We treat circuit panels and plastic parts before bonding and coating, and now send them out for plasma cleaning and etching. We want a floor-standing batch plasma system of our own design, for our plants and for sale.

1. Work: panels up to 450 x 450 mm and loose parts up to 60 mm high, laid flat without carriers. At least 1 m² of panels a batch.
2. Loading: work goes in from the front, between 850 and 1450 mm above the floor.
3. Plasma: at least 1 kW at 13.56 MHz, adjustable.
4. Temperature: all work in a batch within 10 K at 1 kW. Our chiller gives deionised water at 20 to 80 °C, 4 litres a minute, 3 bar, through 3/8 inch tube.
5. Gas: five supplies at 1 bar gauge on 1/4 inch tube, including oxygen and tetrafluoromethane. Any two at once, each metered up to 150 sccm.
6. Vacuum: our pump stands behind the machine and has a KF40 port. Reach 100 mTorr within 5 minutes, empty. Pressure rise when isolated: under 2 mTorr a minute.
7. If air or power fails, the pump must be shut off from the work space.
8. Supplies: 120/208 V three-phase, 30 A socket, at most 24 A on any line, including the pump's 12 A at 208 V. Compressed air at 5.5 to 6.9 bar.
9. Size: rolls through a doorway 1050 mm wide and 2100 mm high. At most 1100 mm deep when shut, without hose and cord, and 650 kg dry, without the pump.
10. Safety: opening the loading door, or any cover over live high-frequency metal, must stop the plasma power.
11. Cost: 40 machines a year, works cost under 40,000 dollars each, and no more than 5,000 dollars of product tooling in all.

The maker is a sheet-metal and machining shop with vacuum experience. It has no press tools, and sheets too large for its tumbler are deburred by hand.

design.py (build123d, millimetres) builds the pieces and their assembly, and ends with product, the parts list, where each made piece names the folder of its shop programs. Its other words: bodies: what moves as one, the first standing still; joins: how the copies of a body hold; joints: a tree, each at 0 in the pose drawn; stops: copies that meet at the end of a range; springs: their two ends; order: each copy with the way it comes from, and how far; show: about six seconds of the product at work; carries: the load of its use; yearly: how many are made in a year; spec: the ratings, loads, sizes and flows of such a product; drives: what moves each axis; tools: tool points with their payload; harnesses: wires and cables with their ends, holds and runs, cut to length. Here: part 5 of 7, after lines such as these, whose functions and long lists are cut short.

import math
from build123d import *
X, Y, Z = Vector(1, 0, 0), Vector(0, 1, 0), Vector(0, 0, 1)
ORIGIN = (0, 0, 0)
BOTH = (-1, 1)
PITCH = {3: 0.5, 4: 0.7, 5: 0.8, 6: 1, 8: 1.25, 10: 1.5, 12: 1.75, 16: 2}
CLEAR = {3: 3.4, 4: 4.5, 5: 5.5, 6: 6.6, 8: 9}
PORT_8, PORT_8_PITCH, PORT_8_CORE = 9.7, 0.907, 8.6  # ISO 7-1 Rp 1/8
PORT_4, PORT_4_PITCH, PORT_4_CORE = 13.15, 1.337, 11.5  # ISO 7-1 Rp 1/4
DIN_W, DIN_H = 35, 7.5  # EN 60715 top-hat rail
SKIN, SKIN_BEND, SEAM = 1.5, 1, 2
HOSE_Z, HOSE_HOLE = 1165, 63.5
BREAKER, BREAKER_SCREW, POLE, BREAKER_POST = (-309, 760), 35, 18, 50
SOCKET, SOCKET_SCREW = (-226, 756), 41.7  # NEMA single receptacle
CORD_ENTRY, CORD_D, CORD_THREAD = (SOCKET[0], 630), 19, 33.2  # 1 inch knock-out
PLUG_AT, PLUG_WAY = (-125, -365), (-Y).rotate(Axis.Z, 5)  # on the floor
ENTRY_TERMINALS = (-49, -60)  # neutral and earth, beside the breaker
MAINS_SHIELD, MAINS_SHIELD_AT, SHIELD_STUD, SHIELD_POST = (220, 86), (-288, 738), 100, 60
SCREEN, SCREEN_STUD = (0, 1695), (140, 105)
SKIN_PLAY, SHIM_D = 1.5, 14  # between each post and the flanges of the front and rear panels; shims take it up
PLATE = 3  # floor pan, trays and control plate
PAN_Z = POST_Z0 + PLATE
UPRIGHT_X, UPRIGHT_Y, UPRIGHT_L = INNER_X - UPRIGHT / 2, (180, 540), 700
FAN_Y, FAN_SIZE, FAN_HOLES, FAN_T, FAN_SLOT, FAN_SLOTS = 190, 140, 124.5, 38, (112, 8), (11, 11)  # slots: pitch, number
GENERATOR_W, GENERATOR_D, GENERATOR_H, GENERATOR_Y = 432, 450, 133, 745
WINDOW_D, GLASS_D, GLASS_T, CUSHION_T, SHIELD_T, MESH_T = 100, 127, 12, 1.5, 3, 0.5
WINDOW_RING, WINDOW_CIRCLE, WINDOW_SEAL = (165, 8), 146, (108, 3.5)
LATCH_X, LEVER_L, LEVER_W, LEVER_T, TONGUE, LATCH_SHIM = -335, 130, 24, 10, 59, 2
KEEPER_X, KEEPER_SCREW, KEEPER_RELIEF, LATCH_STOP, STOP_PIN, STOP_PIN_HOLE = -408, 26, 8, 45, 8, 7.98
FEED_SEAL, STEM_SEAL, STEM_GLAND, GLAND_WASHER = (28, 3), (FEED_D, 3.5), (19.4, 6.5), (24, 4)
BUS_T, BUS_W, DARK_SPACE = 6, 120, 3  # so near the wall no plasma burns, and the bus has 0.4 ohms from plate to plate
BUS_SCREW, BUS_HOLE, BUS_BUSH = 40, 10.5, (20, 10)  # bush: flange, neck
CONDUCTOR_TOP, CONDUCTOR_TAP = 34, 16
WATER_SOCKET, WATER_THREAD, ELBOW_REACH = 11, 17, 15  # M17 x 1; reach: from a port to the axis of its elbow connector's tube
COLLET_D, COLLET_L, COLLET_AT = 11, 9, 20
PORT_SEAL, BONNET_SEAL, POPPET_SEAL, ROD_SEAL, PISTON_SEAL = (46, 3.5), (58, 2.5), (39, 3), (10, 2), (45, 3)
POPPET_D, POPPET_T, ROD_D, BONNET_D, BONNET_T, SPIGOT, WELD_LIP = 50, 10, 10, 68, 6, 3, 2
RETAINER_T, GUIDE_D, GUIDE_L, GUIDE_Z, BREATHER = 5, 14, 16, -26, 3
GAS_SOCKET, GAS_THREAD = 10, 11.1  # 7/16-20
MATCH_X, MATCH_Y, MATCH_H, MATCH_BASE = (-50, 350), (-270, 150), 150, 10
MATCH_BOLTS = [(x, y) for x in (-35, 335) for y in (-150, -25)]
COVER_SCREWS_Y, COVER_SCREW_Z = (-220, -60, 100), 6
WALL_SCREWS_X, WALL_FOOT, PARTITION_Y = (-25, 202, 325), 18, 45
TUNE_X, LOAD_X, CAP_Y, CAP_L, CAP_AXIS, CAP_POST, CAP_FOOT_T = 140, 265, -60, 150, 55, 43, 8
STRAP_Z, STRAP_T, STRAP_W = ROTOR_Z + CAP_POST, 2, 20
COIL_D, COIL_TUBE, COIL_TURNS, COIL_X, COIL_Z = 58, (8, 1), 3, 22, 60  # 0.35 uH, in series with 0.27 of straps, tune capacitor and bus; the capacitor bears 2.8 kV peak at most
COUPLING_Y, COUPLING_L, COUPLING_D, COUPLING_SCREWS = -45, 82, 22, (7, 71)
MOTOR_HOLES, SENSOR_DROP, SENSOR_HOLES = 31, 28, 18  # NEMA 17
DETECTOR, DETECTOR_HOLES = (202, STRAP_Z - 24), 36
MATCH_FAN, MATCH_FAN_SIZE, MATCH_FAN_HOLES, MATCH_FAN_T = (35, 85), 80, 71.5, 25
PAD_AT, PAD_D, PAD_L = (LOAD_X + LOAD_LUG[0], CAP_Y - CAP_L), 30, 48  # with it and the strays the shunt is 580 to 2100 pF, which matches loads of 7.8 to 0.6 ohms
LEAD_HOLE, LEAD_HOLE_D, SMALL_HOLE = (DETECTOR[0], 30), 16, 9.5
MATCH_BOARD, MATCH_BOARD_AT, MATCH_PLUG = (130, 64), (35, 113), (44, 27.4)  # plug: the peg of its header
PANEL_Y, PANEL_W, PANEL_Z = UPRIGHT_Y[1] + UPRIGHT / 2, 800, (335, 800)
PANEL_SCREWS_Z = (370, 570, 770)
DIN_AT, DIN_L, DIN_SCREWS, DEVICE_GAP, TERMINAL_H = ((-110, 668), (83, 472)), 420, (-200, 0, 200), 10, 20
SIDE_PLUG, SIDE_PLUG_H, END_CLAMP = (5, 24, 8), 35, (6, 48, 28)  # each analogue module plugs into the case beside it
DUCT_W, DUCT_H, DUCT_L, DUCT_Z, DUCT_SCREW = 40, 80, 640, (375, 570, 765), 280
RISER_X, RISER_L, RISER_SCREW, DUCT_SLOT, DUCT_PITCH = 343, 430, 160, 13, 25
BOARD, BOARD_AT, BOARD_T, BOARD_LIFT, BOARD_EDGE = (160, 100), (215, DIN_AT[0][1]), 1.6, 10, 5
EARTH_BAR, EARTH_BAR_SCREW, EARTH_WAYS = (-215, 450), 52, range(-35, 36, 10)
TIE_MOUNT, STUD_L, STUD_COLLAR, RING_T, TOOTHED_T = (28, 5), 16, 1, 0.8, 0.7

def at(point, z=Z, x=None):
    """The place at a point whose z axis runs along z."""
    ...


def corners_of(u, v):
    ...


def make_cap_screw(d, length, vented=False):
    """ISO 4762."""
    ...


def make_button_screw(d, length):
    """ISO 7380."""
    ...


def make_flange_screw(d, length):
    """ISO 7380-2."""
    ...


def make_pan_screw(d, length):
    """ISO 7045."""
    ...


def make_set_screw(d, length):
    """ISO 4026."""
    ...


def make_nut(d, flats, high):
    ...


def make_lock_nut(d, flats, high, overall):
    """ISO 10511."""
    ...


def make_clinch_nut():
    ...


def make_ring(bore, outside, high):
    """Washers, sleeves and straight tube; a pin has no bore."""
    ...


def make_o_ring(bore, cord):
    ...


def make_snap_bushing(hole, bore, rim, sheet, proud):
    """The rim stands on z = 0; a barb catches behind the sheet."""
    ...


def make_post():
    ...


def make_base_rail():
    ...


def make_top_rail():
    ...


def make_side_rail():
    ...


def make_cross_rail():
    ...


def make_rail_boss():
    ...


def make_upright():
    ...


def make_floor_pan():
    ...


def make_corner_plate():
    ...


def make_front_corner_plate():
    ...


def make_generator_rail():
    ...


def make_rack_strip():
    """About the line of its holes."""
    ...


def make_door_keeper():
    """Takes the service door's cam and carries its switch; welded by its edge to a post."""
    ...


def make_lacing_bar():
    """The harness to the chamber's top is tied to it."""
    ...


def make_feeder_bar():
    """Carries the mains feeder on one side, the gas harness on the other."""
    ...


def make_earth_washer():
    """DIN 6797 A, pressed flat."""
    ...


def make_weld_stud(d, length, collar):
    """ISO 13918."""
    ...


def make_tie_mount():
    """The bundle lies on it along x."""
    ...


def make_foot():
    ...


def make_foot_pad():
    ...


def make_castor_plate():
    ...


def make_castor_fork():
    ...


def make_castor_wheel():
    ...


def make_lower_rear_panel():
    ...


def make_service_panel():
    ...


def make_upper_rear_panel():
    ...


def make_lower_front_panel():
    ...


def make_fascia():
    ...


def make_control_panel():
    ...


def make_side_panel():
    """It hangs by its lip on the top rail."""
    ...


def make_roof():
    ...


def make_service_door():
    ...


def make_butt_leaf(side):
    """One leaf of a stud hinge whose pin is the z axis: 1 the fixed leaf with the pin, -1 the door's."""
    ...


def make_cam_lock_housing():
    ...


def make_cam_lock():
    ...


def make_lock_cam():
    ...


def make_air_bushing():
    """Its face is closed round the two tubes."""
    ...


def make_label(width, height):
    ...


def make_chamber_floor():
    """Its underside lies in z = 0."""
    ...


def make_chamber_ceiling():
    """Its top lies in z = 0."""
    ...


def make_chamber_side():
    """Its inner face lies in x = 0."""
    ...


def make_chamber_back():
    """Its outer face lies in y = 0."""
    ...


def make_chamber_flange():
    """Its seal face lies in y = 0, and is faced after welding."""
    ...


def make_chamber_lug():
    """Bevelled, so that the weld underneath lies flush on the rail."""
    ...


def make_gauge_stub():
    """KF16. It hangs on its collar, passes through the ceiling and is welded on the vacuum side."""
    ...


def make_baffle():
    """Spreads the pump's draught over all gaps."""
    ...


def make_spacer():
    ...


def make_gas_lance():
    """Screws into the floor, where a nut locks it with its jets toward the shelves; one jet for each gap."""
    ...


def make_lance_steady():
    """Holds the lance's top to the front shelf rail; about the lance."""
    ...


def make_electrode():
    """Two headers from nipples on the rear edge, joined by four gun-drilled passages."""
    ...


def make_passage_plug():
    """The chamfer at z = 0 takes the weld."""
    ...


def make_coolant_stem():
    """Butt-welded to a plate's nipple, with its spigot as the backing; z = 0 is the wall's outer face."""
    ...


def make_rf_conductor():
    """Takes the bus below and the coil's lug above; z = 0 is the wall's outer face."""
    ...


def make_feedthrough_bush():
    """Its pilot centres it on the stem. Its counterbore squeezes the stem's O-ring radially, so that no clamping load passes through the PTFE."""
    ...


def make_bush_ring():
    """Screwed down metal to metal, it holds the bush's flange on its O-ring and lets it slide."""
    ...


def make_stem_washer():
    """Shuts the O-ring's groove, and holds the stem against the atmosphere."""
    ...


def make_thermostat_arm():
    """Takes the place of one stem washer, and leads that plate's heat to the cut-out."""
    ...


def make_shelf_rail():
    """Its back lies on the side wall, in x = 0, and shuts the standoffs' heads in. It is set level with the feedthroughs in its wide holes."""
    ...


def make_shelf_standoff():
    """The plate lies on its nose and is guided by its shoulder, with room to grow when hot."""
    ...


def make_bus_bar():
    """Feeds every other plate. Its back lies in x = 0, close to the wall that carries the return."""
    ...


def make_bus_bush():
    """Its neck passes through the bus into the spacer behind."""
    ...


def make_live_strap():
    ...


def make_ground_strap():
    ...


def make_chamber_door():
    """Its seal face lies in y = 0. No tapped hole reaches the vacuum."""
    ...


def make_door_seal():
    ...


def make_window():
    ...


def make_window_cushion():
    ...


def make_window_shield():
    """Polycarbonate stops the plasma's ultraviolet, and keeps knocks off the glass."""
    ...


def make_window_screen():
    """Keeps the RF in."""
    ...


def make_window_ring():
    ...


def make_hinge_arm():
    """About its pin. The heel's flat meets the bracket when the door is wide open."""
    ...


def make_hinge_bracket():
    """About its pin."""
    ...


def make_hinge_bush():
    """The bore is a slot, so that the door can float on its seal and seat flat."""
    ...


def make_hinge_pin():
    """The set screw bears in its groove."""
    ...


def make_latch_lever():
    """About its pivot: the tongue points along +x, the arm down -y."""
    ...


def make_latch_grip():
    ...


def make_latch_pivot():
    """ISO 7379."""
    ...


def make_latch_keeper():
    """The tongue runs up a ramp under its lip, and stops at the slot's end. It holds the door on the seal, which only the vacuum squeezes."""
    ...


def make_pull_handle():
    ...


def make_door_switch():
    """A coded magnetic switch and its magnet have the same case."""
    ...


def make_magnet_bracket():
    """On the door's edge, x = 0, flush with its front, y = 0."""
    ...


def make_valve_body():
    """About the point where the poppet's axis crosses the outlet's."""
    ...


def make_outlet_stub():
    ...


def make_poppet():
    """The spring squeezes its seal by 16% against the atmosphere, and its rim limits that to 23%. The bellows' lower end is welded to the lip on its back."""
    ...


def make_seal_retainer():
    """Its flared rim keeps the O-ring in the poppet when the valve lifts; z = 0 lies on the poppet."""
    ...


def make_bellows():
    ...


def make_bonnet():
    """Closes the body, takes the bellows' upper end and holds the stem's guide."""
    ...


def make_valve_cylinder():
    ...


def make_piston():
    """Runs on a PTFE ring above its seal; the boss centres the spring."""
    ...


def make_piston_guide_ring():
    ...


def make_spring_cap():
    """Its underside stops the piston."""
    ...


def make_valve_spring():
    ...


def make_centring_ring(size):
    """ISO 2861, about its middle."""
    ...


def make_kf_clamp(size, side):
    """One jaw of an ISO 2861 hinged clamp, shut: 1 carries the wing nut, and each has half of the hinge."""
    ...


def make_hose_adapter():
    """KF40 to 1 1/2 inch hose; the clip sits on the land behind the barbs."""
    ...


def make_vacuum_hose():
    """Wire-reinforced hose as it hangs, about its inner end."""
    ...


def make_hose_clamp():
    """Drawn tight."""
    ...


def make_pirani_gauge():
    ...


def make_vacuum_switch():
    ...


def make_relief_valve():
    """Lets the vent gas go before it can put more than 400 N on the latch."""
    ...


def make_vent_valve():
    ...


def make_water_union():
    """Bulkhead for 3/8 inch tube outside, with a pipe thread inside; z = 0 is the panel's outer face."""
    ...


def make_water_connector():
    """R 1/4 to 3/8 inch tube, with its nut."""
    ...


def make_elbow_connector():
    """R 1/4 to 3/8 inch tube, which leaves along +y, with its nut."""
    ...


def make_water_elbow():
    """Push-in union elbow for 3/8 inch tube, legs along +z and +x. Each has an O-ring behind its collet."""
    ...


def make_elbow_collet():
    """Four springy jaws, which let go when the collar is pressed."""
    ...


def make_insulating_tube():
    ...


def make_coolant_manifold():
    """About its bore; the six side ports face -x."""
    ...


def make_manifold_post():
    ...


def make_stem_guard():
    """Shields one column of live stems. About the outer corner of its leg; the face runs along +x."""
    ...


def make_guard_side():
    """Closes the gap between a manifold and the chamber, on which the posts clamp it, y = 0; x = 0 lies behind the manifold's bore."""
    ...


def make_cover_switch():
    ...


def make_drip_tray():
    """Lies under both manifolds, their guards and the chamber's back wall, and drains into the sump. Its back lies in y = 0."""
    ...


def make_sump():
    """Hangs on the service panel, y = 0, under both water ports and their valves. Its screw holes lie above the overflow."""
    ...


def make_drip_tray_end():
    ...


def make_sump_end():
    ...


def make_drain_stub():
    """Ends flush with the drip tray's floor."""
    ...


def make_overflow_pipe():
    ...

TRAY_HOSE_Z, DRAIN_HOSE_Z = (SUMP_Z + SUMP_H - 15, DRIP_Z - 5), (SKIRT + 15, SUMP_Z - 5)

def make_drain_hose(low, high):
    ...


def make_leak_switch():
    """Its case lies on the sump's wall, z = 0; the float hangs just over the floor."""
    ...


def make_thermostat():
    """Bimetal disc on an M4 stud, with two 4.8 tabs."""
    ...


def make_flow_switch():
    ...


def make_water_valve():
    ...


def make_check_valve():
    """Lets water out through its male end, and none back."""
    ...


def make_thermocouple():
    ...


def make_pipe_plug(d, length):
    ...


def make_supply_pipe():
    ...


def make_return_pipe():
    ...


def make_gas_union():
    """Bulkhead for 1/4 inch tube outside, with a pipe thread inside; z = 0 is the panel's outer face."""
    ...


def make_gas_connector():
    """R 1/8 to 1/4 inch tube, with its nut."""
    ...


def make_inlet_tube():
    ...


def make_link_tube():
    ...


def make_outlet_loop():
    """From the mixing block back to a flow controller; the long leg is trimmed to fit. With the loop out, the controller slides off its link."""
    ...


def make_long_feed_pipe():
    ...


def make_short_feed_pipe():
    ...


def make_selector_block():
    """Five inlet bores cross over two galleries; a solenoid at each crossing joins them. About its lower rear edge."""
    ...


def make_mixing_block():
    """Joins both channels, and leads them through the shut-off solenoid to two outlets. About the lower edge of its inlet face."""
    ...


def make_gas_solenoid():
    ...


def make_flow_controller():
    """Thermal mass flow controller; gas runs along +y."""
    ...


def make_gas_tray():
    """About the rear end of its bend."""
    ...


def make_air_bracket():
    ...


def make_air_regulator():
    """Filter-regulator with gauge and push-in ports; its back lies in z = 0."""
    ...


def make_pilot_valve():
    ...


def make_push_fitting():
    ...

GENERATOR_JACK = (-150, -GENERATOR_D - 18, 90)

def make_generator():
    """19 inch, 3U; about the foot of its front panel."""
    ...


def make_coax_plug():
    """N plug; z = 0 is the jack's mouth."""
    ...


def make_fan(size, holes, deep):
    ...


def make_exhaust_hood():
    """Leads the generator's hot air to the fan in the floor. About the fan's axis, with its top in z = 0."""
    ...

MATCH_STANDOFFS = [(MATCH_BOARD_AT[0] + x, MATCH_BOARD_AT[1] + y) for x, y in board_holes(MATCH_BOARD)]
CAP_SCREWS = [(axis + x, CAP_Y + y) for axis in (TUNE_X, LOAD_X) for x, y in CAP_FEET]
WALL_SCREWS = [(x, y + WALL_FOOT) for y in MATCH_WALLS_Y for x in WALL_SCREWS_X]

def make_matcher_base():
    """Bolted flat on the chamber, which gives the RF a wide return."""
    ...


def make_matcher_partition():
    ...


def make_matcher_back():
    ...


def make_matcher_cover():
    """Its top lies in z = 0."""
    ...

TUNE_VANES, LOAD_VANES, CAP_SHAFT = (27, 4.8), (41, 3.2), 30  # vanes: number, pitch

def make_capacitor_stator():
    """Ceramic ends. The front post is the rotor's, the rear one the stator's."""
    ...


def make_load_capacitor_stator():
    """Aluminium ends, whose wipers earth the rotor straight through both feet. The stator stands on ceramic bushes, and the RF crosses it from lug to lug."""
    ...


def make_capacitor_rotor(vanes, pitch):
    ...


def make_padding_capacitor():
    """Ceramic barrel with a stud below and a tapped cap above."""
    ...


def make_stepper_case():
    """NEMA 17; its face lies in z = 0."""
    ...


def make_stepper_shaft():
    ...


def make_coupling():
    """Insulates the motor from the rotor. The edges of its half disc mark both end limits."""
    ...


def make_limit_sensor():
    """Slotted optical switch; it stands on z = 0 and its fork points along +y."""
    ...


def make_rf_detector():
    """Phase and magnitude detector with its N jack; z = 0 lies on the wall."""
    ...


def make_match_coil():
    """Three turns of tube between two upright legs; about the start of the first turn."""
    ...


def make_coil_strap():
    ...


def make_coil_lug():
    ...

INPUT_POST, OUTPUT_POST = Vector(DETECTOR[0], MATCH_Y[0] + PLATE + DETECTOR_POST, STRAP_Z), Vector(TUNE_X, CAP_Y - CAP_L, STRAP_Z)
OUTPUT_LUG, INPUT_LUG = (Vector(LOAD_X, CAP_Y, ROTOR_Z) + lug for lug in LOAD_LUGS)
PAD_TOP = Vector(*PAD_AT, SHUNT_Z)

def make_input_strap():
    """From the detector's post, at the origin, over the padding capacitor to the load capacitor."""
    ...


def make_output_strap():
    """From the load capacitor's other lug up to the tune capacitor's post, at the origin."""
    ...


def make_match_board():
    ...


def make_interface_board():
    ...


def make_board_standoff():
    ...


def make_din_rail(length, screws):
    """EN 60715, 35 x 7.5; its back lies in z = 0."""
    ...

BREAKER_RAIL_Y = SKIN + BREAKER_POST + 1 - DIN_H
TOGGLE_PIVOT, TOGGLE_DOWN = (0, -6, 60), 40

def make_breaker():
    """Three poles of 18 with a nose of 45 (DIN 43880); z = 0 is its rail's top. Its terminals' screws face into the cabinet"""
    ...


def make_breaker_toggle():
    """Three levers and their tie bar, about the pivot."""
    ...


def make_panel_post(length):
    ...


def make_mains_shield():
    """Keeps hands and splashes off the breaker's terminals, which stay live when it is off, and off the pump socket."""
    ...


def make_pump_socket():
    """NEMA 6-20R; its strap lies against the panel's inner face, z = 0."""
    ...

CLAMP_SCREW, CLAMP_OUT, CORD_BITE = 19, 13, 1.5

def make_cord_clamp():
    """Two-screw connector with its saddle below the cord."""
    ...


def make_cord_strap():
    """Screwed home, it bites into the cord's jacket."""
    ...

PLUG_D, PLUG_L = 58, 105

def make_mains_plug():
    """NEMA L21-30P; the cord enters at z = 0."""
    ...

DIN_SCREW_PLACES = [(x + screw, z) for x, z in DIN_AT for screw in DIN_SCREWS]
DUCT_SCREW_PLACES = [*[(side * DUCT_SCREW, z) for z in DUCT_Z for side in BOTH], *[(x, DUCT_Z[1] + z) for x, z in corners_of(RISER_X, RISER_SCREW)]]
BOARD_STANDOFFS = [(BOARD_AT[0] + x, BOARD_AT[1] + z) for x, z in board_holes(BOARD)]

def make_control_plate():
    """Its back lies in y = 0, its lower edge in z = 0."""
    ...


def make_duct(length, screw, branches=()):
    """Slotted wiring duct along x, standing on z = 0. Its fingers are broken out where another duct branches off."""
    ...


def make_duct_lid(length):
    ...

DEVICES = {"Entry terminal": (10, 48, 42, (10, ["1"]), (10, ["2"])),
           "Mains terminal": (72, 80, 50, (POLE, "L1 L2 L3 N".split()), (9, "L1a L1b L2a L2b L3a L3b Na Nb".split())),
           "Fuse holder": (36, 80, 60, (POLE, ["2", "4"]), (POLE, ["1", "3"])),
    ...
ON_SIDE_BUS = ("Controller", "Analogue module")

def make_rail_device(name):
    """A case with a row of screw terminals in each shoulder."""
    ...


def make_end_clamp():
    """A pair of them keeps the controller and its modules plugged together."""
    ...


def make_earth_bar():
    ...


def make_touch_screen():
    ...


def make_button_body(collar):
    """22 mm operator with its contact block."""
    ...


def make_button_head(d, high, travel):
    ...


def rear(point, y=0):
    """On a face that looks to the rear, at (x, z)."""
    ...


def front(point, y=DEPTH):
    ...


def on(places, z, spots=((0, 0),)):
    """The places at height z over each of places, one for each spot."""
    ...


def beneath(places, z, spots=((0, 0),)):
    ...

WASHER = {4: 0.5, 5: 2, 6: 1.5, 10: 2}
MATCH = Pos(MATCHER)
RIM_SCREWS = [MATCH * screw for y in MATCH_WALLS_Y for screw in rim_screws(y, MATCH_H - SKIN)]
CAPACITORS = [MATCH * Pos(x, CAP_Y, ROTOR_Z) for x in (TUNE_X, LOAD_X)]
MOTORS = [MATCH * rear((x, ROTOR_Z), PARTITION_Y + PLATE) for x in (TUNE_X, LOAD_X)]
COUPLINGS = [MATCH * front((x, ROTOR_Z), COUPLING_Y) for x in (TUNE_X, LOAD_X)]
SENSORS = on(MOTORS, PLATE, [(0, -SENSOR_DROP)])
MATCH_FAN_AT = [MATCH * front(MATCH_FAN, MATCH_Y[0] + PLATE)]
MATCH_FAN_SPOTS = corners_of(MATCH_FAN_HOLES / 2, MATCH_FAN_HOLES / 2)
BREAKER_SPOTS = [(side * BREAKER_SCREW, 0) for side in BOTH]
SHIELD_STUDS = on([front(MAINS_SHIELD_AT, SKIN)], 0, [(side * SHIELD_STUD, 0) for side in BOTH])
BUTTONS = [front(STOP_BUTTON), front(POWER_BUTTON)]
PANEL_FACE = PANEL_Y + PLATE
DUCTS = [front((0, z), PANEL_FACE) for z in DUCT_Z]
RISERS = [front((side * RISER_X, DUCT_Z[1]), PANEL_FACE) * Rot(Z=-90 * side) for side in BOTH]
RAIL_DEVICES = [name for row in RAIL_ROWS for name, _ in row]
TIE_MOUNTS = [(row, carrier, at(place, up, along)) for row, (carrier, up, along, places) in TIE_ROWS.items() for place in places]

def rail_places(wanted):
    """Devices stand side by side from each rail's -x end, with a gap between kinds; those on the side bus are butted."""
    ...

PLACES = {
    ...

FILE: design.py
    "Matcher bolt": on([MATCH], MATCH_BASE, MATCH_BOLTS),
    "Matcher back": on([MATCH], MATCH_BASE, [(0, MATCH_Y[0])]),
    "Matcher partition": on([MATCH], MATCH_BASE, [(0, PARTITION_Y)]),
    "Partition bushing": [MATCH * Pos(Z=MATCH_BASE) * front(LEAD_HOLE, PARTITION_Y + PLATE)],
    "Matcher wall screw": on([MATCH], MATCH_BASE + PLATE, WALL_SCREWS),
    "Matcher cover": on([MATCH], MATCH_H),
    "Matcher cover screw": [MATCH * at((x + side * SKIN, y, COVER_SCREW_Z), X * side) for x, side in zip(MATCH_X, BOTH) for y in COVER_SCREWS_Y],
    "Rim nut": beneath(RIM_SCREWS, PLATE),
    "Rim screw": on(RIM_SCREWS, SKIN),
    "Capacitor stator": CAPACITORS[:1],
    "Capacitor rotor": CAPACITORS[:1],
    "Load capacitor stator": CAPACITORS[1:],
    "Load capacitor rotor": CAPACITORS[1:],
    "Capacitor screw": on([MATCH], MATCH_BASE + CAP_FOOT_T, CAP_SCREWS),
    "Padding capacitor": on([MATCH], MATCH_BASE, [PAD_AT]),
    "Stepper case": MOTORS,
    "Stepper shaft": MOTORS,
    "Stepper screw": on(MOTORS, PLATE, corners_of(MOTOR_HOLES / 2, MOTOR_HOLES / 2)),
    "Coupling": COUPLINGS,
    "Coupling set screw": [coupling * at((0, flat + 8, z), Y) for z, flat in zip(COUPLING_SCREWS, (2.7, 2)) for coupling in COUPLINGS],
    "Limit sensor": SENSORS,
    "Sensor screw": on(SENSORS, 3, [(side * SENSOR_HOLES / 2, 0) for side in BOTH]),
    "RF detector": [MATCH * rear(DETECTOR, MATCH_Y[0] + PLATE)],
    "Detector screw": on([MATCH * rear(DETECTOR, MATCH_Y[0])], 0, [(side * DETECTOR_HOLES / 2, 0) for side in BOTH]),
    "Coax plug": [at(Vector(0, GENERATOR_Y, PAN_Z + PLATE) + GENERATOR_JACK, -Y), MATCH * rear(DETECTOR, MATCH_Y[0] + PLATE - 20)],
    "Matcher fan": MATCH_FAN_AT,
    "Matcher fan screw": beneath(MATCH_FAN_AT, PLATE, MATCH_FAN_SPOTS),
    "Matcher fan nut": on(MATCH_FAN_AT, MATCH_FAN_T, MATCH_FAN_SPOTS),
    "Match coil": on([MATCH], COIL_Z, [(COIL_X, 0)]),
    "Coil lug": on([MATCH], CONDUCTOR_TOP, [(COIL_X, 0)]),
    "Lug washer": on([MATCH], CONDUCTOR_TOP + STRAP_T),
    "Lug screw": on([MATCH], CONDUCTOR_TOP + STRAP_T + WASHER[6]),
    "Coil strap": on([MATCH], STRAP_Z, [(COIL_X, CAP_Y)]),
    "Input strap": [MATCH * Pos(INPUT_POST)],
    "Output strap": [MATCH * Pos(OUTPUT_POST)],
    "Strap screw": on([MATCH * Pos(post) for post in (INPUT_POST, PAD_TOP, INPUT_LUG, OUTPUT_LUG, OUTPUT_POST, (TUNE_X, CAP_Y, STRAP_Z))], STRAP_T),
    "Match board": on([MATCH], MATCH_BASE + BOARD_LIFT, [MATCH_BOARD_AT]),
    # Mains entry and controls
    "Breaker": [rear(BREAKER, BREAKER_RAIL_Y)],
    "Breaker toggle": [rear(BREAKER, BREAKER_RAIL_Y) * Pos(TOGGLE_PIVOT) * Rot(X=TOGGLE_DOWN)],

    "Breaker rail": [rear(BREAKER, BREAKER_RAIL_Y + DIN_H)],
    "Breaker post": beneath([rear(BREAKER)], SKIN, BREAKER_SPOTS),
    "Breaker screw": [*on([rear(BREAKER)], 0, BREAKER_SPOTS), *beneath([rear(BREAKER)], BREAKER_RAIL_Y + DIN_H, BREAKER_SPOTS)],
    "Entry terminal": on([rear(BREAKER, BREAKER_RAIL_Y)], 0, [(x, 0) for x in ENTRY_TERMINALS]),
    "Mains plug": [at((*PLUG_AT, PLUG_D / 2), PLUG_WAY, Z)],
    "Pump socket": [rear(SOCKET, SKIN)],
    "Socket screw": on([rear(SOCKET)], 0, [(0, side * SOCKET_SCREW) for side in BOTH]),
    "Shield stud": SHIELD_STUDS,
    "Shield post": on(SHIELD_STUDS, STUD_COLLAR),
    "Mains shield": [front(MAINS_SHIELD_AT, SKIN + STUD_COLLAR + SHIELD_POST)],
    "Shield screw": on(SHIELD_STUDS, STUD_COLLAR + SHIELD_POST + SHIELD_T),
    "Cord clamp": [rear(CORD_ENTRY)],
    "Cord strap": [rear(CORD_ENTRY)],
    "Cord clamp screw": [rear(CORD_ENTRY) * at((side * CLAMP_SCREW, 2, CLAMP_OUT), Y) for side in BOTH],
    "Cord clamp locknut": beneath([rear(CORD_ENTRY)], SKIN),
    "Control plate": [Pos(0, PANEL_Y, PANEL_Z[0])],
    "Control plate screw": [front((side * UPRIGHT_X, z), PANEL_FACE) for side in BOTH for z in PANEL_SCREWS_Z],
    "Device rail": [front(place, PANEL_FACE) for place in DIN_AT],
    "Device rail screw": [front(place, PANEL_FACE + 1) for place in DIN_SCREW_PLACES],
    "Duct": DUCTS,
    "Duct lid": on(DUCTS, DUCT_H),
    "Riser duct": RISERS,
    "Riser duct lid": on(RISERS, DUCT_H),
    "Duct screw": [front(place, PANEL_FACE + 2) for place in DUCT_SCREW_PLACES],
    **{name: rail_places(name) for name in RAIL_DEVICES},
    "End clamp": [Pos(X=side * (DEVICES[name][0] + END_CLAMP[0]) / 2) * rail_places(name)[-1] for name, side in zip(ON_SIDE_BUS, BOTH)],
    "Earth bar": [front(EARTH_BAR, PANEL_FACE)],
    "Earth bar screw": on([front(EARTH_BAR, PANEL_FACE)], 10, [(side * EARTH_BAR_SCREW, 0) for side in BOTH]),
    "Interface board": [front(BOARD_AT, PANEL_FACE + BOARD_LIFT)],
    "Board standoff": [*on([MATCH], MATCH_BASE, MATCH_STANDOFFS), *[front(place, PANEL_FACE) for place in BOARD_STANDOFFS]],
    "Touch screen": [front(SCREEN)],
    "Screen nut": beneath([front(SCREEN)], SKIN, corners_of(*SCREEN_STUD)),
    "Stop button": BUTTONS[:1],
    "Stop button head": BUTTONS[:1],
    "Power button": BUTTONS[1:],
    "Power button head": BUTTONS[1:],
}
PLACES["Board screw"] = on(PLACES["Board standoff"], BOARD_LIFT + BOARD_T)
PLACES["Panel shim"] = on(PLACES["Rear panel screw"] + PLACES["Front panel screw"], -SKIN - SKIN_PLAY)
PLACES["Elbow collet"] = [elbow * at(way * COLLET_AT, way) for way in (Z, X) for elbow in PLACES["Water elbow"]]


def placed(name, piece):
    return [place * piece for place in PLACES[name]]


if __name__ == "__main__":
    assembly = Compound(children=[
        *placed("Base rail", make_base_rail()),  # Base rail
        *placed("Top rail", make_top_rail()),  # Top rail
        *placed("Post", make_post()),  # Post
        *placed("Side rail", make_side_rail()),  # Side rail
        *placed("Cross rail", make_cross_rail()),  # Cross rail
        *placed("Rail boss", make_rail_boss()),  # Rail boss
        *placed("Upright", make_upright()),  # Upright
        *placed("Floor pan", make_floor_pan()),  # Floor pan
        *placed("Corner plate", make_corner_plate()),  # Corner plate
        *placed("Front corner plate", make_front_corner_plate()),  # Front corner plate
        *placed("Generator rail", make_generator_rail()),  # Generator rail
        *placed("Rack strip", make_rack_strip()),  # Rack strip
        *placed("Door keeper", make_door_keeper()),  # Door keeper
        *placed("Lacing bar", make_lacing_bar()),  # Lacing bar
        *placed("Feeder bar", make_feeder_bar()),  # Feeder bar
        *placed("Earth stud", make_weld_stud(6, STUD_L, 12)),  # Earth stud
        *placed("Earth washer", make_earth_washer()),  # Earth washer
        *placed("Earth nut", make_nut(6, 10, 5.2)),  # Earth nut
        *placed("Tie mount", make_tie_mount()),  # Tie mount
        *placed("Foot", make_foot()),  # Foot
        *placed("Foot pad", make_foot_pad()),  # Foot pad
        *placed("Foot locknut", make_nut(16, 24, 8)),  # Foot locknut
        *placed("Castor plate", make_castor_plate()),  # Castor plate
        *placed("Castor fork", make_castor_fork()),  # Castor fork
        *placed("Castor wheel", make_castor_wheel()),  # Castor wheel
        *placed("Castor screw", make_cap_screw(8, 16)),  # Castor screw
        *placed("Lower rear panel", make_lower_rear_panel()),  # Lower rear panel
        *placed("Service panel", make_service_panel()),  # Service panel
        *placed("Upper rear panel", make_upper_rear_panel()),  # Upper rear panel
        *placed("Lower front panel", make_lower_front_panel()),  # Lower front panel
        *placed("Fascia", make_fascia()),  # Fascia
        *placed("Control panel", make_control_panel()),  # Control panel
        *placed("Side panel", make_side_panel()),  # Side panel
        *placed("Roof", make_roof()),  # Roof
        *placed("Rear panel screw", make_flange_screw(5, 10)),  # Rear panel screw
        *placed("Front panel screw", make_flange_screw(5, 10)),  # Front panel screw
        *placed("Side panel screw", make_flange_screw(5, 10)),  # Side panel screw
        *placed("Roof screw", make_flange_screw(5, 10)),  # Roof screw
        *placed("Panel shim", make_ring(CLEAR[5], SHIM_D, SKIN_PLAY)),  # Panel shim
        *placed("Hose bushing", make_snap_bushing(HOSE_HOLE, 61, 73, SKIN, 2)),  # Hose bushing
        *placed("Air bushing", make_air_bushing()),  # Air bushing
        *placed("Warning label", make_label(150, 102)),  # Warning label
        *placed("Data label", make_label(46, 28)),  # Data label
        *placed("Ramp label", make_label(150, 102)),  # Ramp label
        *placed("Port label", make_label(22, 7)),  # Port label
        *placed("Service door", make_service_door()),  # Service door
        *placed("Fixed hinge leaf", make_butt_leaf(1)),  # Fixed hinge leaf
        *placed("Door hinge leaf", make_butt_leaf(-1)),  # Door hinge leaf
        *placed("Hinge leaf nut", make_nut(5, 8, 4.7)),  # Hinge leaf nut
        *placed("Cam lock housing", make_cam_lock_housing()),  # Cam lock housing
        *placed("Cam lock", make_cam_lock()),  # Cam lock
        *placed("Lock cam", make_lock_cam()),  # Lock cam
        *placed("Lock cam screw", make_flange_screw(6, 10)),  # Lock cam screw
        *placed("Ring nut", make_nut(22, 27, 5)),  # Ring nut
        *placed("Chamber floor", make_chamber_floor()),  # Chamber floor
        *placed("Chamber ceiling", make_chamber_ceiling()),  # Chamber ceiling
        *placed("Chamber side", make_chamber_side()),  # Chamber side
        *placed("Chamber back", make_chamber_back()),  # Chamber back
        *placed("Chamber flange", make_chamber_flange()),  # Chamber flange
        *placed("Chamber lug", make_chamber_lug()),  # Chamber lug
        *placed("Gauge stub", make_gauge_stub()),  # Gauge stub
        *placed("Chamber bolt", make_cap_screw(10, 45)),  # Chamber bolt
        *placed("Chamber washer", make_ring(10.5, 20, WASHER[10])),  # Chamber washer
        *placed("Earth screw", make_cap_screw(6, 12)),  # Earth screw
        *placed("Baffle", make_baffle()),  # Baffle
        *placed("Spacer", make_spacer()),  # Spacer
        *placed("Baffle screw", make_cap_screw(6, 35, vented=True)),  # Baffle screw
        *placed("Gas lance", make_gas_lance()),  # Gas lance
        *placed("Lance locknut", make_nut(10, 16, 5)),  # Lance locknut
        *placed("Lance plug", make_set_screw(6, 6)),  # Lance plug
        *placed("Lance steady", make_lance_steady()),  # Lance steady
        *placed("Steady screw", make_cap_screw(6, 40)),  # Steady screw
        *placed("Steady set screw", make_set_screw(4, 6)),  # Steady set screw
        *placed("Electrode", make_electrode()),  # Electrode
        *placed("Passage plug", make_passage_plug()),  # Passage plug
        *placed("Coolant stem", make_coolant_stem()),  # Coolant stem
        *placed("RF conductor", make_rf_conductor()),  # RF conductor
        *placed("Feedthrough bush", make_feedthrough_bush()),  # Feedthrough bush
        *placed("Bush seal", make_o_ring(*FEED_SEAL)),  # Bush seal
        *placed("Bush ring", make_bush_ring()),  # Bush ring
        *placed("Bush screw", make_cap_screw(4, 20)),  # Bush screw
        *placed("Stem seal", make_o_ring(*STEM_SEAL)),  # Stem seal
        *placed("Stem washer", make_stem_washer()),  # Stem washer
        *placed("Thermostat arm", make_thermostat_arm()),  # Thermostat arm
        *placed("Stem nut", make_nut(12, 18, 6)),  # Stem nut
        *placed("Shelf rail", make_shelf_rail()),  # Shelf rail
        *placed("Shelf standoff", make_shelf_standoff()),  # Shelf standoff
        *placed("Shelf rail screw", make_cap_screw(6, 35, vented=True)),  # Shelf rail screw
        *placed("Bus bar", make_bus_bar()),  # Bus bar
        *placed("Bus spacer", make_ring(BUS_HOLE, BUS_BUSH[0], DARK_SPACE)),  # Bus spacer
        *placed("Bus bush", make_bus_bush()),  # Bus bush
        *placed("Bus screw", make_cap_screw(6, 25, vented=True)),  # Bus screw
        *placed("Live strap", make_live_strap()),  # Live strap
        *placed("Ground strap", make_ground_strap()),  # Ground strap
        *placed("Outer strap screw", make_cap_screw(5, 6, vented=True)),  # Outer strap screw
        *placed("Shelf screw", make_cap_screw(5, 10, vented=True)),  # Shelf screw
        *placed("Conductor screw", make_cap_screw(6, 20, vented=True)),  # Conductor screw
        *placed("Chamber door", make_chamber_door()),  # Chamber door
        *placed("Door seal", make_door_seal()),  # Door seal
        *placed("Window seal", make_o_ring(*WINDOW_SEAL)),  # Window seal
        *placed("Window", make_window()),  # Window
        *placed("Window cushion", make_window_cushion()),  # Window cushion
        *placed("Window shield", make_window_shield()),  # Window shield
        *placed("Window screen", make_window_screen()),  # Window screen
        *placed("Window ring", make_window_ring()),  # Window ring
        *placed("Window screw", make_cap_screw(5, 20)),  # Window screw
        *placed("Hinge bracket", make_hinge_bracket()),  # Hinge bracket
        *placed("Hinge arm", make_hinge_arm()),  # Hinge arm
        *placed("Hinge bush", make_hinge_bush()),  # Hinge bush
        *placed("Hinge pin", make_hinge_pin()),  # Hinge pin
        *placed("Hinge set screw", make_set_screw(5, 8)),  # Hinge set screw
        *placed("Hinge bracket screw", make_cap_screw(8, 35)),  # Hinge bracket screw
        *placed("Hinge arm screw", make_cap_screw(8, 25)),  # Hinge arm screw
        *placed("Latch shim", make_ring(10.5, 20, LATCH_SHIM)),  # Latch shim
        *placed("Latch lever", make_latch_lever()),  # Latch lever
        *placed("Latch wave washer", make_ring(10.5, 21, 0.55)),  # Latch wave washer
        *placed("Latch pivot", make_latch_pivot()),  # Latch pivot
        *placed("Latch grip", make_latch_grip()),  # Latch grip
        *placed("Grip screw", make_cap_screw(8, 40)),  # Grip screw
        *placed("Latch stop pin", make_ring(0, STOP_PIN, 24)),  # Latch stop pin
        *placed("Latch keeper", make_latch_keeper()),  # Latch keeper
        *placed("Keeper screw", make_cap_screw(6, 60)),  # Keeper screw
        *placed("Pull handle", make_pull_handle()),  # Pull handle
        *placed("Handle screw", make_cap_screw(8, 25)),  # Handle screw
        *placed("Door switch", make_door_switch()),  # Door switch
        *placed("Door magnet", make_door_switch()),  # Door magnet
        *placed("Magnet bracket", make_magnet_bracket()),  # Magnet bracket
        *placed("Magnet bracket screw", make_button_screw(4, 12)),  # Magnet bracket screw
        *placed("Switch screw", make_button_screw(4, 16)),  # Switch screw
        *placed("Magnet nut", make_nut(4, 7, 3.2)),  # Magnet nut
        *placed("Valve body", make_valve_body()),  # Valve body
        *placed("Outlet stub", make_outlet_stub()),  # Outlet stub
        *placed("Valve port seal", make_o_ring(*PORT_SEAL)),  # Valve port seal
        *placed("Valve bolt", make_cap_screw(6, 80)),  # Valve bolt
        *placed("Poppet", make_poppet()),  # Poppet
        *placed("Poppet seal", make_o_ring(*POPPET_SEAL)),  # Poppet seal
        *placed("Seal retainer", make_seal_retainer()),  # Seal retainer
        *placed("Retainer washer", make_ring(4.3, 7, WASHER[4])),  # Retainer washer
        *placed("Retainer screw", make_cap_screw(4, 10, vented=True)),  # Retainer screw
        *placed("Bellows", make_bellows()),  # Bellows
        *placed("Bonnet", make_bonnet()),  # Bonnet
        *placed("Bonnet seal", make_o_ring(*BONNET_SEAL)),  # Bonnet seal
        *placed("Stem guide", make_ring(ROD_D, GUIDE_D, GUIDE_L)),  # Stem guide
        *placed("Valve cylinder", make_valve_cylinder()),  # Valve cylinder
        *placed("Rod seal", make_o_ring(*ROD_SEAL)),  # Rod seal
        *placed("Piston", make_piston()),  # Piston
        *placed("Piston seal", make_o_ring(*PISTON_SEAL)),  # Piston seal
        *placed("Piston guide ring", make_piston_guide_ring()),  # Piston guide ring
        *placed("Valve spring", make_valve_spring()),  # Valve spring
        *placed("Spring cap", make_spring_cap()),  # Spring cap
        *placed("Cylinder screw", make_cap_screw(5, 80)),  # Cylinder screw
        *placed("Push fitting", make_push_fitting()),  # Push fitting
        *placed("KF40 centring ring", make_centring_ring(40)),  # KF40 centring ring
        *placed("KF40 seal", make_o_ring(42, 5)),  # KF40 seal
        *placed("KF40 clamp", make_kf_clamp(40, 1)),  # KF40 clamp
        *placed("KF40 clamp jaw", make_kf_clamp(40, -1)),  # KF40 clamp jaw
        *placed("Hose adapter", make_hose_adapter()),  # Hose adapter
        *placed("Vacuum hose", make_vacuum_hose()),  # Vacuum hose
        *placed("Hose clamp", make_hose_clamp()),  # Hose clamp
        *placed("KF16 centring ring", make_centring_ring(16)),  # KF16 centring ring
        *placed("KF16 seal", make_o_ring(18, 5)),  # KF16 seal
        *placed("KF16 clamp", make_kf_clamp(16, 1)),  # KF16 clamp
        *placed("KF16 clamp jaw", make_kf_clamp(16, -1)),  # KF16 clamp jaw
        *placed("Vent valve", make_vent_valve()),  # Vent valve
        *placed("Pirani gauge", make_pirani_gauge()),  # Pirani gauge
        *placed("Vacuum switch", make_vacuum_switch()),  # Vacuum switch
        *placed("Relief valve", make_relief_valve()),  # Relief valve
        *placed("Coolant manifold", make_coolant_manifold()),  # Coolant manifold
        *placed("Manifold post", make_manifold_post()),  # Manifold post
        *placed("Manifold screw", make_cap_screw(6, 90)),  # Manifold screw
        *placed("Water connector", make_water_connector()),  # Water connector
        *placed("Water elbow", make_water_elbow()),  # Water elbow
        *placed("Elbow collet", make_elbow_collet()),  # Elbow collet
        *placed("Insulating tube", make_insulating_tube()),  # Insulating tube
        *placed("Flow switch", make_flow_switch()),  # Flow switch
        *placed("Water valve", make_water_valve()),  # Water valve
        *placed("Check valve", make_check_valve()),  # Check valve
        *placed("Elbow connector", make_elbow_connector()),  # Elbow connector
        *placed("Thermocouple", make_thermocouple()),  # Thermocouple
        *placed("Manifold plug", make_pipe_plug(PORT_4, 10)),  # Manifold plug
        *placed("Stem guard", make_stem_guard()),  # Stem guard
        *placed("Guard side", make_guard_side()),  # Guard side
        *placed("Lead bushing", make_snap_bushing(SMALL_HOLE, 6.5, 12, SKIN, 1.5)),  # Lead bushing
        *placed("Cover switch", make_cover_switch()),  # Cover switch
        *placed("Cover switch screw", make_cap_screw(4, 25)),  # Cover switch screw
        *placed("Guard screw", make_button_screw(4, 10)),  # Guard screw
        *placed("Thermostat", make_thermostat()),  # Thermostat
        *placed("Drip tray", make_drip_tray()),  # Drip tray
        *placed("Drip tray end", make_drip_tray_end()),  # Drip tray end
        *placed("Drip tray screw", make_cap_screw(6, 30)),  # Drip tray screw
        *placed("Drain stub", make_drain_stub()),  # Drain stub
        *placed("Tray hose", make_drain_hose(*TRAY_HOSE_Z)),  # Tray hose
        *placed("Sump", make_sump()),  # Sump
        *placed("Sump end", make_sump_end()),  # Sump end
        *placed("Sump stud", make_weld_stud(5, 10, 11)),  # Sump stud
        *placed("Sump washer", make_ring(5.3, 15, WASHER[5])),  # Sump washer
        *placed("Sump nut", make_nut(5, 8, 4.7)),  # Sump nut
        *placed("Overflow pipe", make_overflow_pipe()),  # Overflow pipe
        *placed("Drain hose", make_drain_hose(*DRAIN_HOSE_Z)),  # Drain hose
        *placed("Leak switch", make_leak_switch()),  # Leak switch
        *placed("Leak switch screw", make_button_screw(4, 10)),  # Leak switch screw
        *placed("Return pipe", make_return_pipe()),  # Return pipe
        *placed("Supply pipe", make_supply_pipe()),  # Supply pipe
        *placed("Water union", make_water_union()),  # Water union
        *placed("Water union locknut", make_nut(WATER_THREAD, 20, 7)),  # Water union locknut
        *placed("Gas union", make_gas_union()),  # Gas union
        *placed("Gas union locknut", make_nut(GAS_THREAD, 14.3, 5)),  # Gas union locknut
        *placed("Inlet tube", make_inlet_tube()),  # Inlet tube
        *placed("Gas tray", make_gas_tray()),  # Gas tray
        *placed("Tray screw", make_cap_screw(6, 12)),  # Tray screw
        *placed("Selector block", make_selector_block()),  # Selector block
        *placed("Mixing block", make_mixing_block()),  # Mixing block
        *placed("Block screw", make_cap_screw(5, 12)),  # Block screw
        *placed("Gallery plug", make_pipe_plug(PORT_8, 7)),  # Gallery plug
        *placed("Gas solenoid", make_gas_solenoid()),  # Gas solenoid
        *placed("Solenoid screw", make_cap_screw(3, 16)),  # Solenoid screw
        *placed("Gas connector", make_gas_connector()),  # Gas connector
        *placed("Link tube", make_link_tube()),  # Link tube
        *placed("Outlet loop", make_outlet_loop()),  # Outlet loop
        *placed("Flow controller", make_flow_controller()),  # Flow controller
        *placed("Flow controller screw", make_cap_screw(4, 10)),  # Flow controller screw
        *placed("Long feed pipe", make_long_feed_pipe()),  # Long feed pipe
        *placed("Short feed pipe", make_short_feed_pipe()),  # Short feed pipe
        *placed("Air bracket", make_air_bracket()),  # Air bracket
        *placed("Air bracket screw", make_cap_screw(6, 16)),  # Air bracket screw
        *placed("Air regulator", make_air_regulator()),  # Air regulator
        *placed("Pilot valve", make_pilot_valve()),  # Pilot valve
        *placed("Air unit screw", make_cap_screw(4, 10)),  # Air unit screw
        *placed("Generator", make_generator()),  # Generator
        *placed("Rack screw", make_button_screw(6, 12)),  # Rack screw
        *placed("Cabinet fan", make_fan(FAN_SIZE, FAN_HOLES, FAN_T)),  # Cabinet fan
        *placed("Cabinet fan screw", make_cap_screw(4, 45)),  # Cabinet fan screw
        *placed("Exhaust hood", make_exhaust_hood()),  # Exhaust hood
        *placed("Hood screw", make_button_screw(4, 8)),  # Hood screw
        *placed("Matcher base", make_matcher_base()),  # Matcher base
        *placed("Matcher bolt", make_cap_screw(6, 20)),  # Matcher bolt
        *placed("Matcher back", make_matcher_back()),  # Matcher back
        *placed("Matcher partition", make_matcher_partition()),  # Matcher partition
        *placed("Partition bushing", make_snap_bushing(LEAD_HOLE_D, 13, 19, PLATE, 2)),  # Partition bushing
        *placed("Matcher wall screw", make_cap_screw(4, 12)),  # Matcher wall screw
        *placed("Matcher cover", make_matcher_cover()),  # Matcher cover
        *placed("Matcher cover screw", make_button_screw(4, 10)),  # Matcher cover screw
        *placed("Rim nut", make_clinch_nut()),  # Rim nut
        *placed("Rim screw", make_button_screw(4, 8)),  # Rim screw
        *placed("Capacitor stator", make_capacitor_stator()),  # Capacitor stator
        *placed("Capacitor rotor", make_capacitor_rotor(*TUNE_VANES)),  # Capacitor rotor
        *placed("Load capacitor stator", make_load_capacitor_stator()),  # Load capacitor stator
        *placed("Load capacitor rotor", make_capacitor_rotor(*LOAD_VANES)),  # Load capacitor rotor
        *placed("Capacitor screw", make_cap_screw(4, 16)),  # Capacitor screw
        *placed("Padding capacitor", make_padding_capacitor()),  # Padding capacitor
        *placed("Stepper case", make_stepper_case()),  # Stepper case
        *placed("Stepper shaft", make_stepper_shaft()),  # Stepper shaft
        *placed("Stepper screw", make_cap_screw(3, 8)),  # Stepper screw
        *placed("Coupling", make_coupling()),  # Coupling
        *placed("Coupling set screw", make_set_screw(4, 8)),  # Coupling set screw
        *placed("Limit sensor", make_limit_sensor()),  # Limit sensor
        *placed("Sensor screw", make_cap_screw(3, 6)),  # Sensor screw
        *placed("RF detector", make_rf_detector()),  # RF detector
        *placed("Detector screw", make_cap_screw(4, 10)),  # Detector screw
        *placed("Coax plug", make_coax_plug()),  # Coax plug
        *placed("Matcher fan", make_fan(MATCH_FAN_SIZE, MATCH_FAN_HOLES, MATCH_FAN_T)),  # Matcher fan
        *placed("Matcher fan screw", make_cap_screw(4, 35)),  # Matcher fan screw
        *placed("Matcher fan nut", make_lock_nut(4, 7, 3.2, 5)),  # Matcher fan nut
        *placed("Match coil", make_match_coil()),  # Match coil
        *placed("Coil lug", make_coil_lug()),  # Coil lug
        *placed("Lug washer", make_ring(6.4, 14, WASHER[6])),  # Lug washer
        *placed("Lug screw", make_cap_screw(6, 16)),  # Lug screw
        *placed("Coil strap", make_coil_strap()),  # Coil strap
        *placed("Input strap", make_input_strap()),  # Input strap
        *placed("Output strap", make_output_strap()),  # Output strap
        *placed("Strap screw", make_cap_screw(4, 10)),  # Strap screw
        *placed("Match board", make_match_board()),  # Match board
        *placed("Breaker", make_breaker()),  # Breaker
        *placed("Breaker toggle", make_breaker_toggle()),  # Breaker toggle
        *placed("Breaker rail", make_din_rail(136, (-BREAKER_SCREW, BREAKER_SCREW))),  # Breaker rail
        *placed("Breaker post", make_panel_post(BREAKER_POST)),  # Breaker post
        *placed("Breaker screw", make_pan_screw(5, 10)),  # Breaker screw
        *placed("Entry terminal", make_rail_device("Entry terminal")),  # Entry terminal
        *placed("Mains plug", make_mains_plug()),  # Mains plug
        *placed("Pump socket", make_pump_socket()),  # Pump socket
        *placed("Socket screw", make_pan_screw(4, 10)),  # Socket screw
        *placed("Shield stud", make_weld_stud(5, 10, 11)),  # Shield stud

        *placed("Shield post", make_panel_post(SHIELD_POST)),  # Shield post
        *placed("Mains shield", make_mains_shield()),  # Mains shield
        *placed("Shield screw", make_button_screw(5, 10)),  # Shield screw
        *placed("Cord clamp", make_cord_clamp()),  # Cord clamp
        *placed("Cord strap", make_cord_strap()),  # Cord strap
        *placed("Cord clamp screw", make_pan_screw(4, 25)),  # Cord clamp screw
        *placed("Cord clamp locknut", make_nut(CORD_THREAD, 40, 4)),  # Cord clamp locknut
        *placed("Control plate", make_control_plate()),  # Control plate
        *placed("Control plate screw", make_cap_screw(6, 12)),  # Control plate screw
        *placed("Device rail", make_din_rail(DIN_L, DIN_SCREWS)),  # Device rail
        *placed("Device rail screw", make_button_screw(5, 8)),  # Device rail screw
        *placed("Duct", make_duct(DUCT_L, DUCT_SCREW)),  # Duct
        *placed("Duct lid", make_duct_lid(DUCT_L)),  # Duct lid
        *placed("Riser duct", make_duct(RISER_L, RISER_SCREW, [z - DUCT_Z[1] for z in DUCT_Z])),  # Riser duct
        *placed("Riser duct lid", make_duct_lid(RISER_L)),  # Riser duct lid
        *placed("Duct screw", make_button_screw(5, 8)),  # Duct screw
        *placed("Mains terminal", make_rail_device("Mains terminal")),  # Mains terminal
        *placed("Fuse holder", make_rail_device("Fuse holder")),  # Fuse holder
        *placed("Supply fuse", make_rail_device("Supply fuse")),  # Supply fuse
        *placed("Contactor", make_rail_device("Contactor")),  # Contactor
        *placed("Safety relay", make_rail_device("Safety relay")),  # Safety relay
        *placed("Door relay", make_rail_device("Door relay")),  # Door relay
        *placed("Power supply", make_rail_device("Power supply")),  # Power supply
        *placed("Controller", make_rail_device("Controller")),  # Controller
        *placed("Analogue module", make_rail_device("Analogue module")),  # Analogue module
        *placed("End clamp", make_end_clamp()),  # End clamp
        *placed("Signal terminal", make_rail_device("Signal terminal")),  # Signal terminal
        *placed("Earth bar", make_earth_bar()),  # Earth bar
        *placed("Earth bar screw", make_cap_screw(5, 16)),  # Earth bar screw
        *placed("Interface board", make_interface_board()),  # Interface board
        *placed("Board standoff", make_board_standoff()),  # Board standoff
        *placed("Board screw", make_pan_screw(3, 6)),  # Board screw
        *placed("Touch screen", make_touch_screen()),  # Touch screen
        *placed("Screen nut", make_nut(4, 7, 3.2)),  # Screen nut
        *placed("Stop button", make_button_body(60)),  # Stop button
        *placed("Stop button head", make_button_head(40, 14, 4)),  # Stop button head
        *placed("Power button", make_button_body(30)),  # Power button
        *placed("Power button head", make_button_head(24, 4, 3)),  # Power button head
    ])


# ---- The product

FASTENERS = {
    "Conductor screw": "ISO4762 M6x20 vented", "Retainer screw": "ISO4762 M4x10 vented", "Outer strap screw": "ISO4762 M5x6 vented", "Shelf screw": "ISO4762 M5x10 vented",
    "Bush screw": "ISO4762 M4x20", "Magnet bracket screw": "ISO7380 M4x12", "Cover switch screw": "ISO4762 M4x25", "Hood screw": "ISO7380 M4x8",
    "Rim nut": "CLINCH M4", "Rim screw": "ISO7380 M4x8",
    "Foot locknut": "ISO4035 M16", "Castor screw": "ISO4762 M8x16", "Hinge leaf nut": "ISO4032 M5", "Chamber bolt": "ISO4762 M10x45",
    "Chamber washer": "ISO7089 M10", "Earth screw": "ISO4762 M6x12", "Baffle screw": "ISO4762 M6x35 vented",
    "Lance plug": "ISO4026 M6x6", "Lance locknut": "ISO4035 M10", "Stem nut": "ISO4035 M12x1",
    "Shelf rail screw": "ISO4762 M6x35 vented", "Bus screw": "ISO4762 M6x25 vented", "Window screw": "ISO4762 M5x20",
    "Hinge set screw": "ISO4026 M5x8", "Hinge bracket screw": "ISO4762 M8x35", "Hinge arm screw": "ISO4762 M8x25", "Latch shim": "NYLON M10",
    "Grip screw": "ISO4762 M8x40 with locking patch", "Latch stop pin": "ISO2338 8x24", "Keeper screw": "ISO4762 M6x60",
    "Handle screw": "ISO4762 M8x25", "Switch screw": "ISO7380 M4x16", "Magnet nut": "ISO4032 M4", "Valve bolt": "ISO4762 M6x80",
    "Cylinder screw": "ISO4762 M5x80", "Manifold screw": "ISO4762 M6x90", "Guard screw": "ISO7380 M4x10", "Tray screw": "ISO4762 M6x12",
    "Block screw": "ISO4762 M5x12", "Solenoid screw": "ISO4762 M3x16", "Flow controller screw": "ISO4762 M4x10", "Air bracket screw": "ISO4762 M6x16",
    "Air unit screw": "ISO4762 M4x10", "Rack screw": "ISO7380 M6x12", "Cabinet fan screw": "ISO4762 M4x45 with locking patch", "Matcher bolt": "ISO4762 M6x20",
    "Matcher wall screw": "ISO4762 M4x12", "Matcher cover screw": "ISO7380 M4x10", "Capacitor screw": "ISO4762 M4x16",
    "Stepper screw": "ISO4762 M3x8", "Coupling set screw": "ISO4026 M4x8 with locking patch", "Sensor screw": "ISO4762 M3x6", "Detector screw": "ISO4762 M4x10",
    "Matcher fan screw": "ISO4762 M4x35", "Matcher fan nut": "ISO10511 M4", "Lug screw": "ISO4762 M6x16", "Strap screw": "ISO4762 M4x10",
    "Breaker screw": "ISO7045 M5x10", "Socket screw": "ISO7045 M4x10", "Cord clamp screw": "ISO7045 M4x25", "Control plate screw": "ISO4762 M6x12",
    "Device rail screw": "ISO7380 M5x8", "Duct screw": "ISO7380 M5x8", "Earth bar screw": "ISO4762 M5x16", "Board screw": "ISO7045 M3x6",
    "Screen nut": "ISO4032 M4", "Earth nut": "ISO4032 M6", "Steady screw": "ISO4762 M6x40", "Steady set screw": "ISO4026 M4x6",
    "Drip tray screw": "ISO4762 M6x30", "Leak switch screw": "ISO7380 M4x10", "Shield screw": "ISO7380 M5x10", "Sump nut": "ISO4032 M5",
}
O_RINGS = {"Bush seal": FEED_SEAL, "Stem seal": STEM_SEAL, "Window seal": WINDOW_SEAL, "Valve port seal": PORT_SEAL, "Poppet seal": POPPET_SEAL,
           "Bonnet seal": BONNET_SEAL, "Rod seal": ROD_SEAL, "Piston seal": PISTON_SEAL, "KF40 seal": (42, 5), "KF16 seal": (18, 5)}
BEIGE = "#c6c2b8 paint"


def made(material, finish, *names, **more):
    return {name: {"folder": name.lower().replace(" ", "_"), "material": material, "finish": finish, **more} for name in names}


def bought(what, material, finish, grams=None, threads=None, **more):
    return {"bought": what, "material": material, "finish": finish, **({"grams": grams} if grams else {}), **({"threads": threads} if threads else {}), **more}


def thread(male, d, places, way, length, pitch=None):
    return [{"male": male, "d": d, "pitch": pitch or PITCH[d], "from": list(Vector(place)), "to": list(Vector(place) + way * length)} for place in places]


def male(d, z0, z1, pitch=None):
    return thread(True, d, [(0, 0, z0)], Z, z1 - z0, pitch)


def female(d, z0, z1, pitch=None):
    return thread(False, d, [(0, 0, z0)], Z, z1 - z0, pitch)


def every(name, first=1, last=None):
    return [f"{name}-{k}" for k in range(first, (last or len(PLACES[name])) + 1)]


def batch(name, k, size):
    """The k-th set of so many copies, counted from 0."""
    return every(name, k * size + 1, (k + 1) * size)


def pairs(how, firsts, seconds):
    return [[a, b, how] for a, b in zip(firsts, seconds)]


def onto(how, copies, *others):
    return [[copy, other, how] for copy in copies for other in others]


def put(copies, way=None, travel=None, **more):
    step = {"put": [copies] if isinstance(copies, str) else copies, **more}
    return step if way is None else {**step, "from": list(way), "travel": travel}


def group(name, *steps):
    return {"group": name, "steps": list(steps)}


def earthed(k, *path):
    return [put(f"{name}-{k}", path=list(path)) for name in ("Earth washer", "Earth nut")]


def from_both_sides(copies, travel=20):
    half = len(copies) // 2
    return [put(copies[:half], -X, travel), put(copies[half:], X, travel)]


def tie_mounts(row):
    return [copy for copy, (name, _, _) in zip(every("Tie mount"), TIE_MOUNTS) if name == row]


def spot(copy, point=ORIGIN):
    """A point of a copy, in the product's frame."""
    name, _, number = copy.rpartition("-")
    return [round(value, 2) for value in (PLACES[name][int(number) - 1] * Pos(point)).position]


FOOT, CASTOR = "levelling foot M16 with rubber pad, 10 kN", "heavy-duty swivel castor 63 mm, 300 kg"
BUTT_HINGE, QUARTER_TURN = "stud hinge 40 x 40, 180 degrees", "quarter-turn cam lock for a double-bit key"
CAPACITOR, LOAD_CAPACITOR = "air variable capacitor 30-500 pF 3 kV", "air variable capacitor 50-1500 pF 1.5 kV, rotor earthed to its metal frame"
CAPACITOR_PARTS = [[f"{name} {part}-1" for part in ("stator", "rotor")] for name in ("Capacitor", "Load capacitor")]
STEPPER = "stepper motor NEMA 17, 24 V 0.4 A, 0.26 N m"
ELBOW = "push-in union elbow 3/8 inch with FKM O-rings and release collets, 10 bar 150 C"
MAIN_BREAKER, CORD_CONNECTOR = "circuit breaker 3-pole 30 A 240 V, with rear-access terminals", "two-screw cord clamp connector 1 inch"
STOP, POWER = "emergency stop switch 22 mm, 2 NC, 24 V", "lit push button switch 22 mm, 24 V"
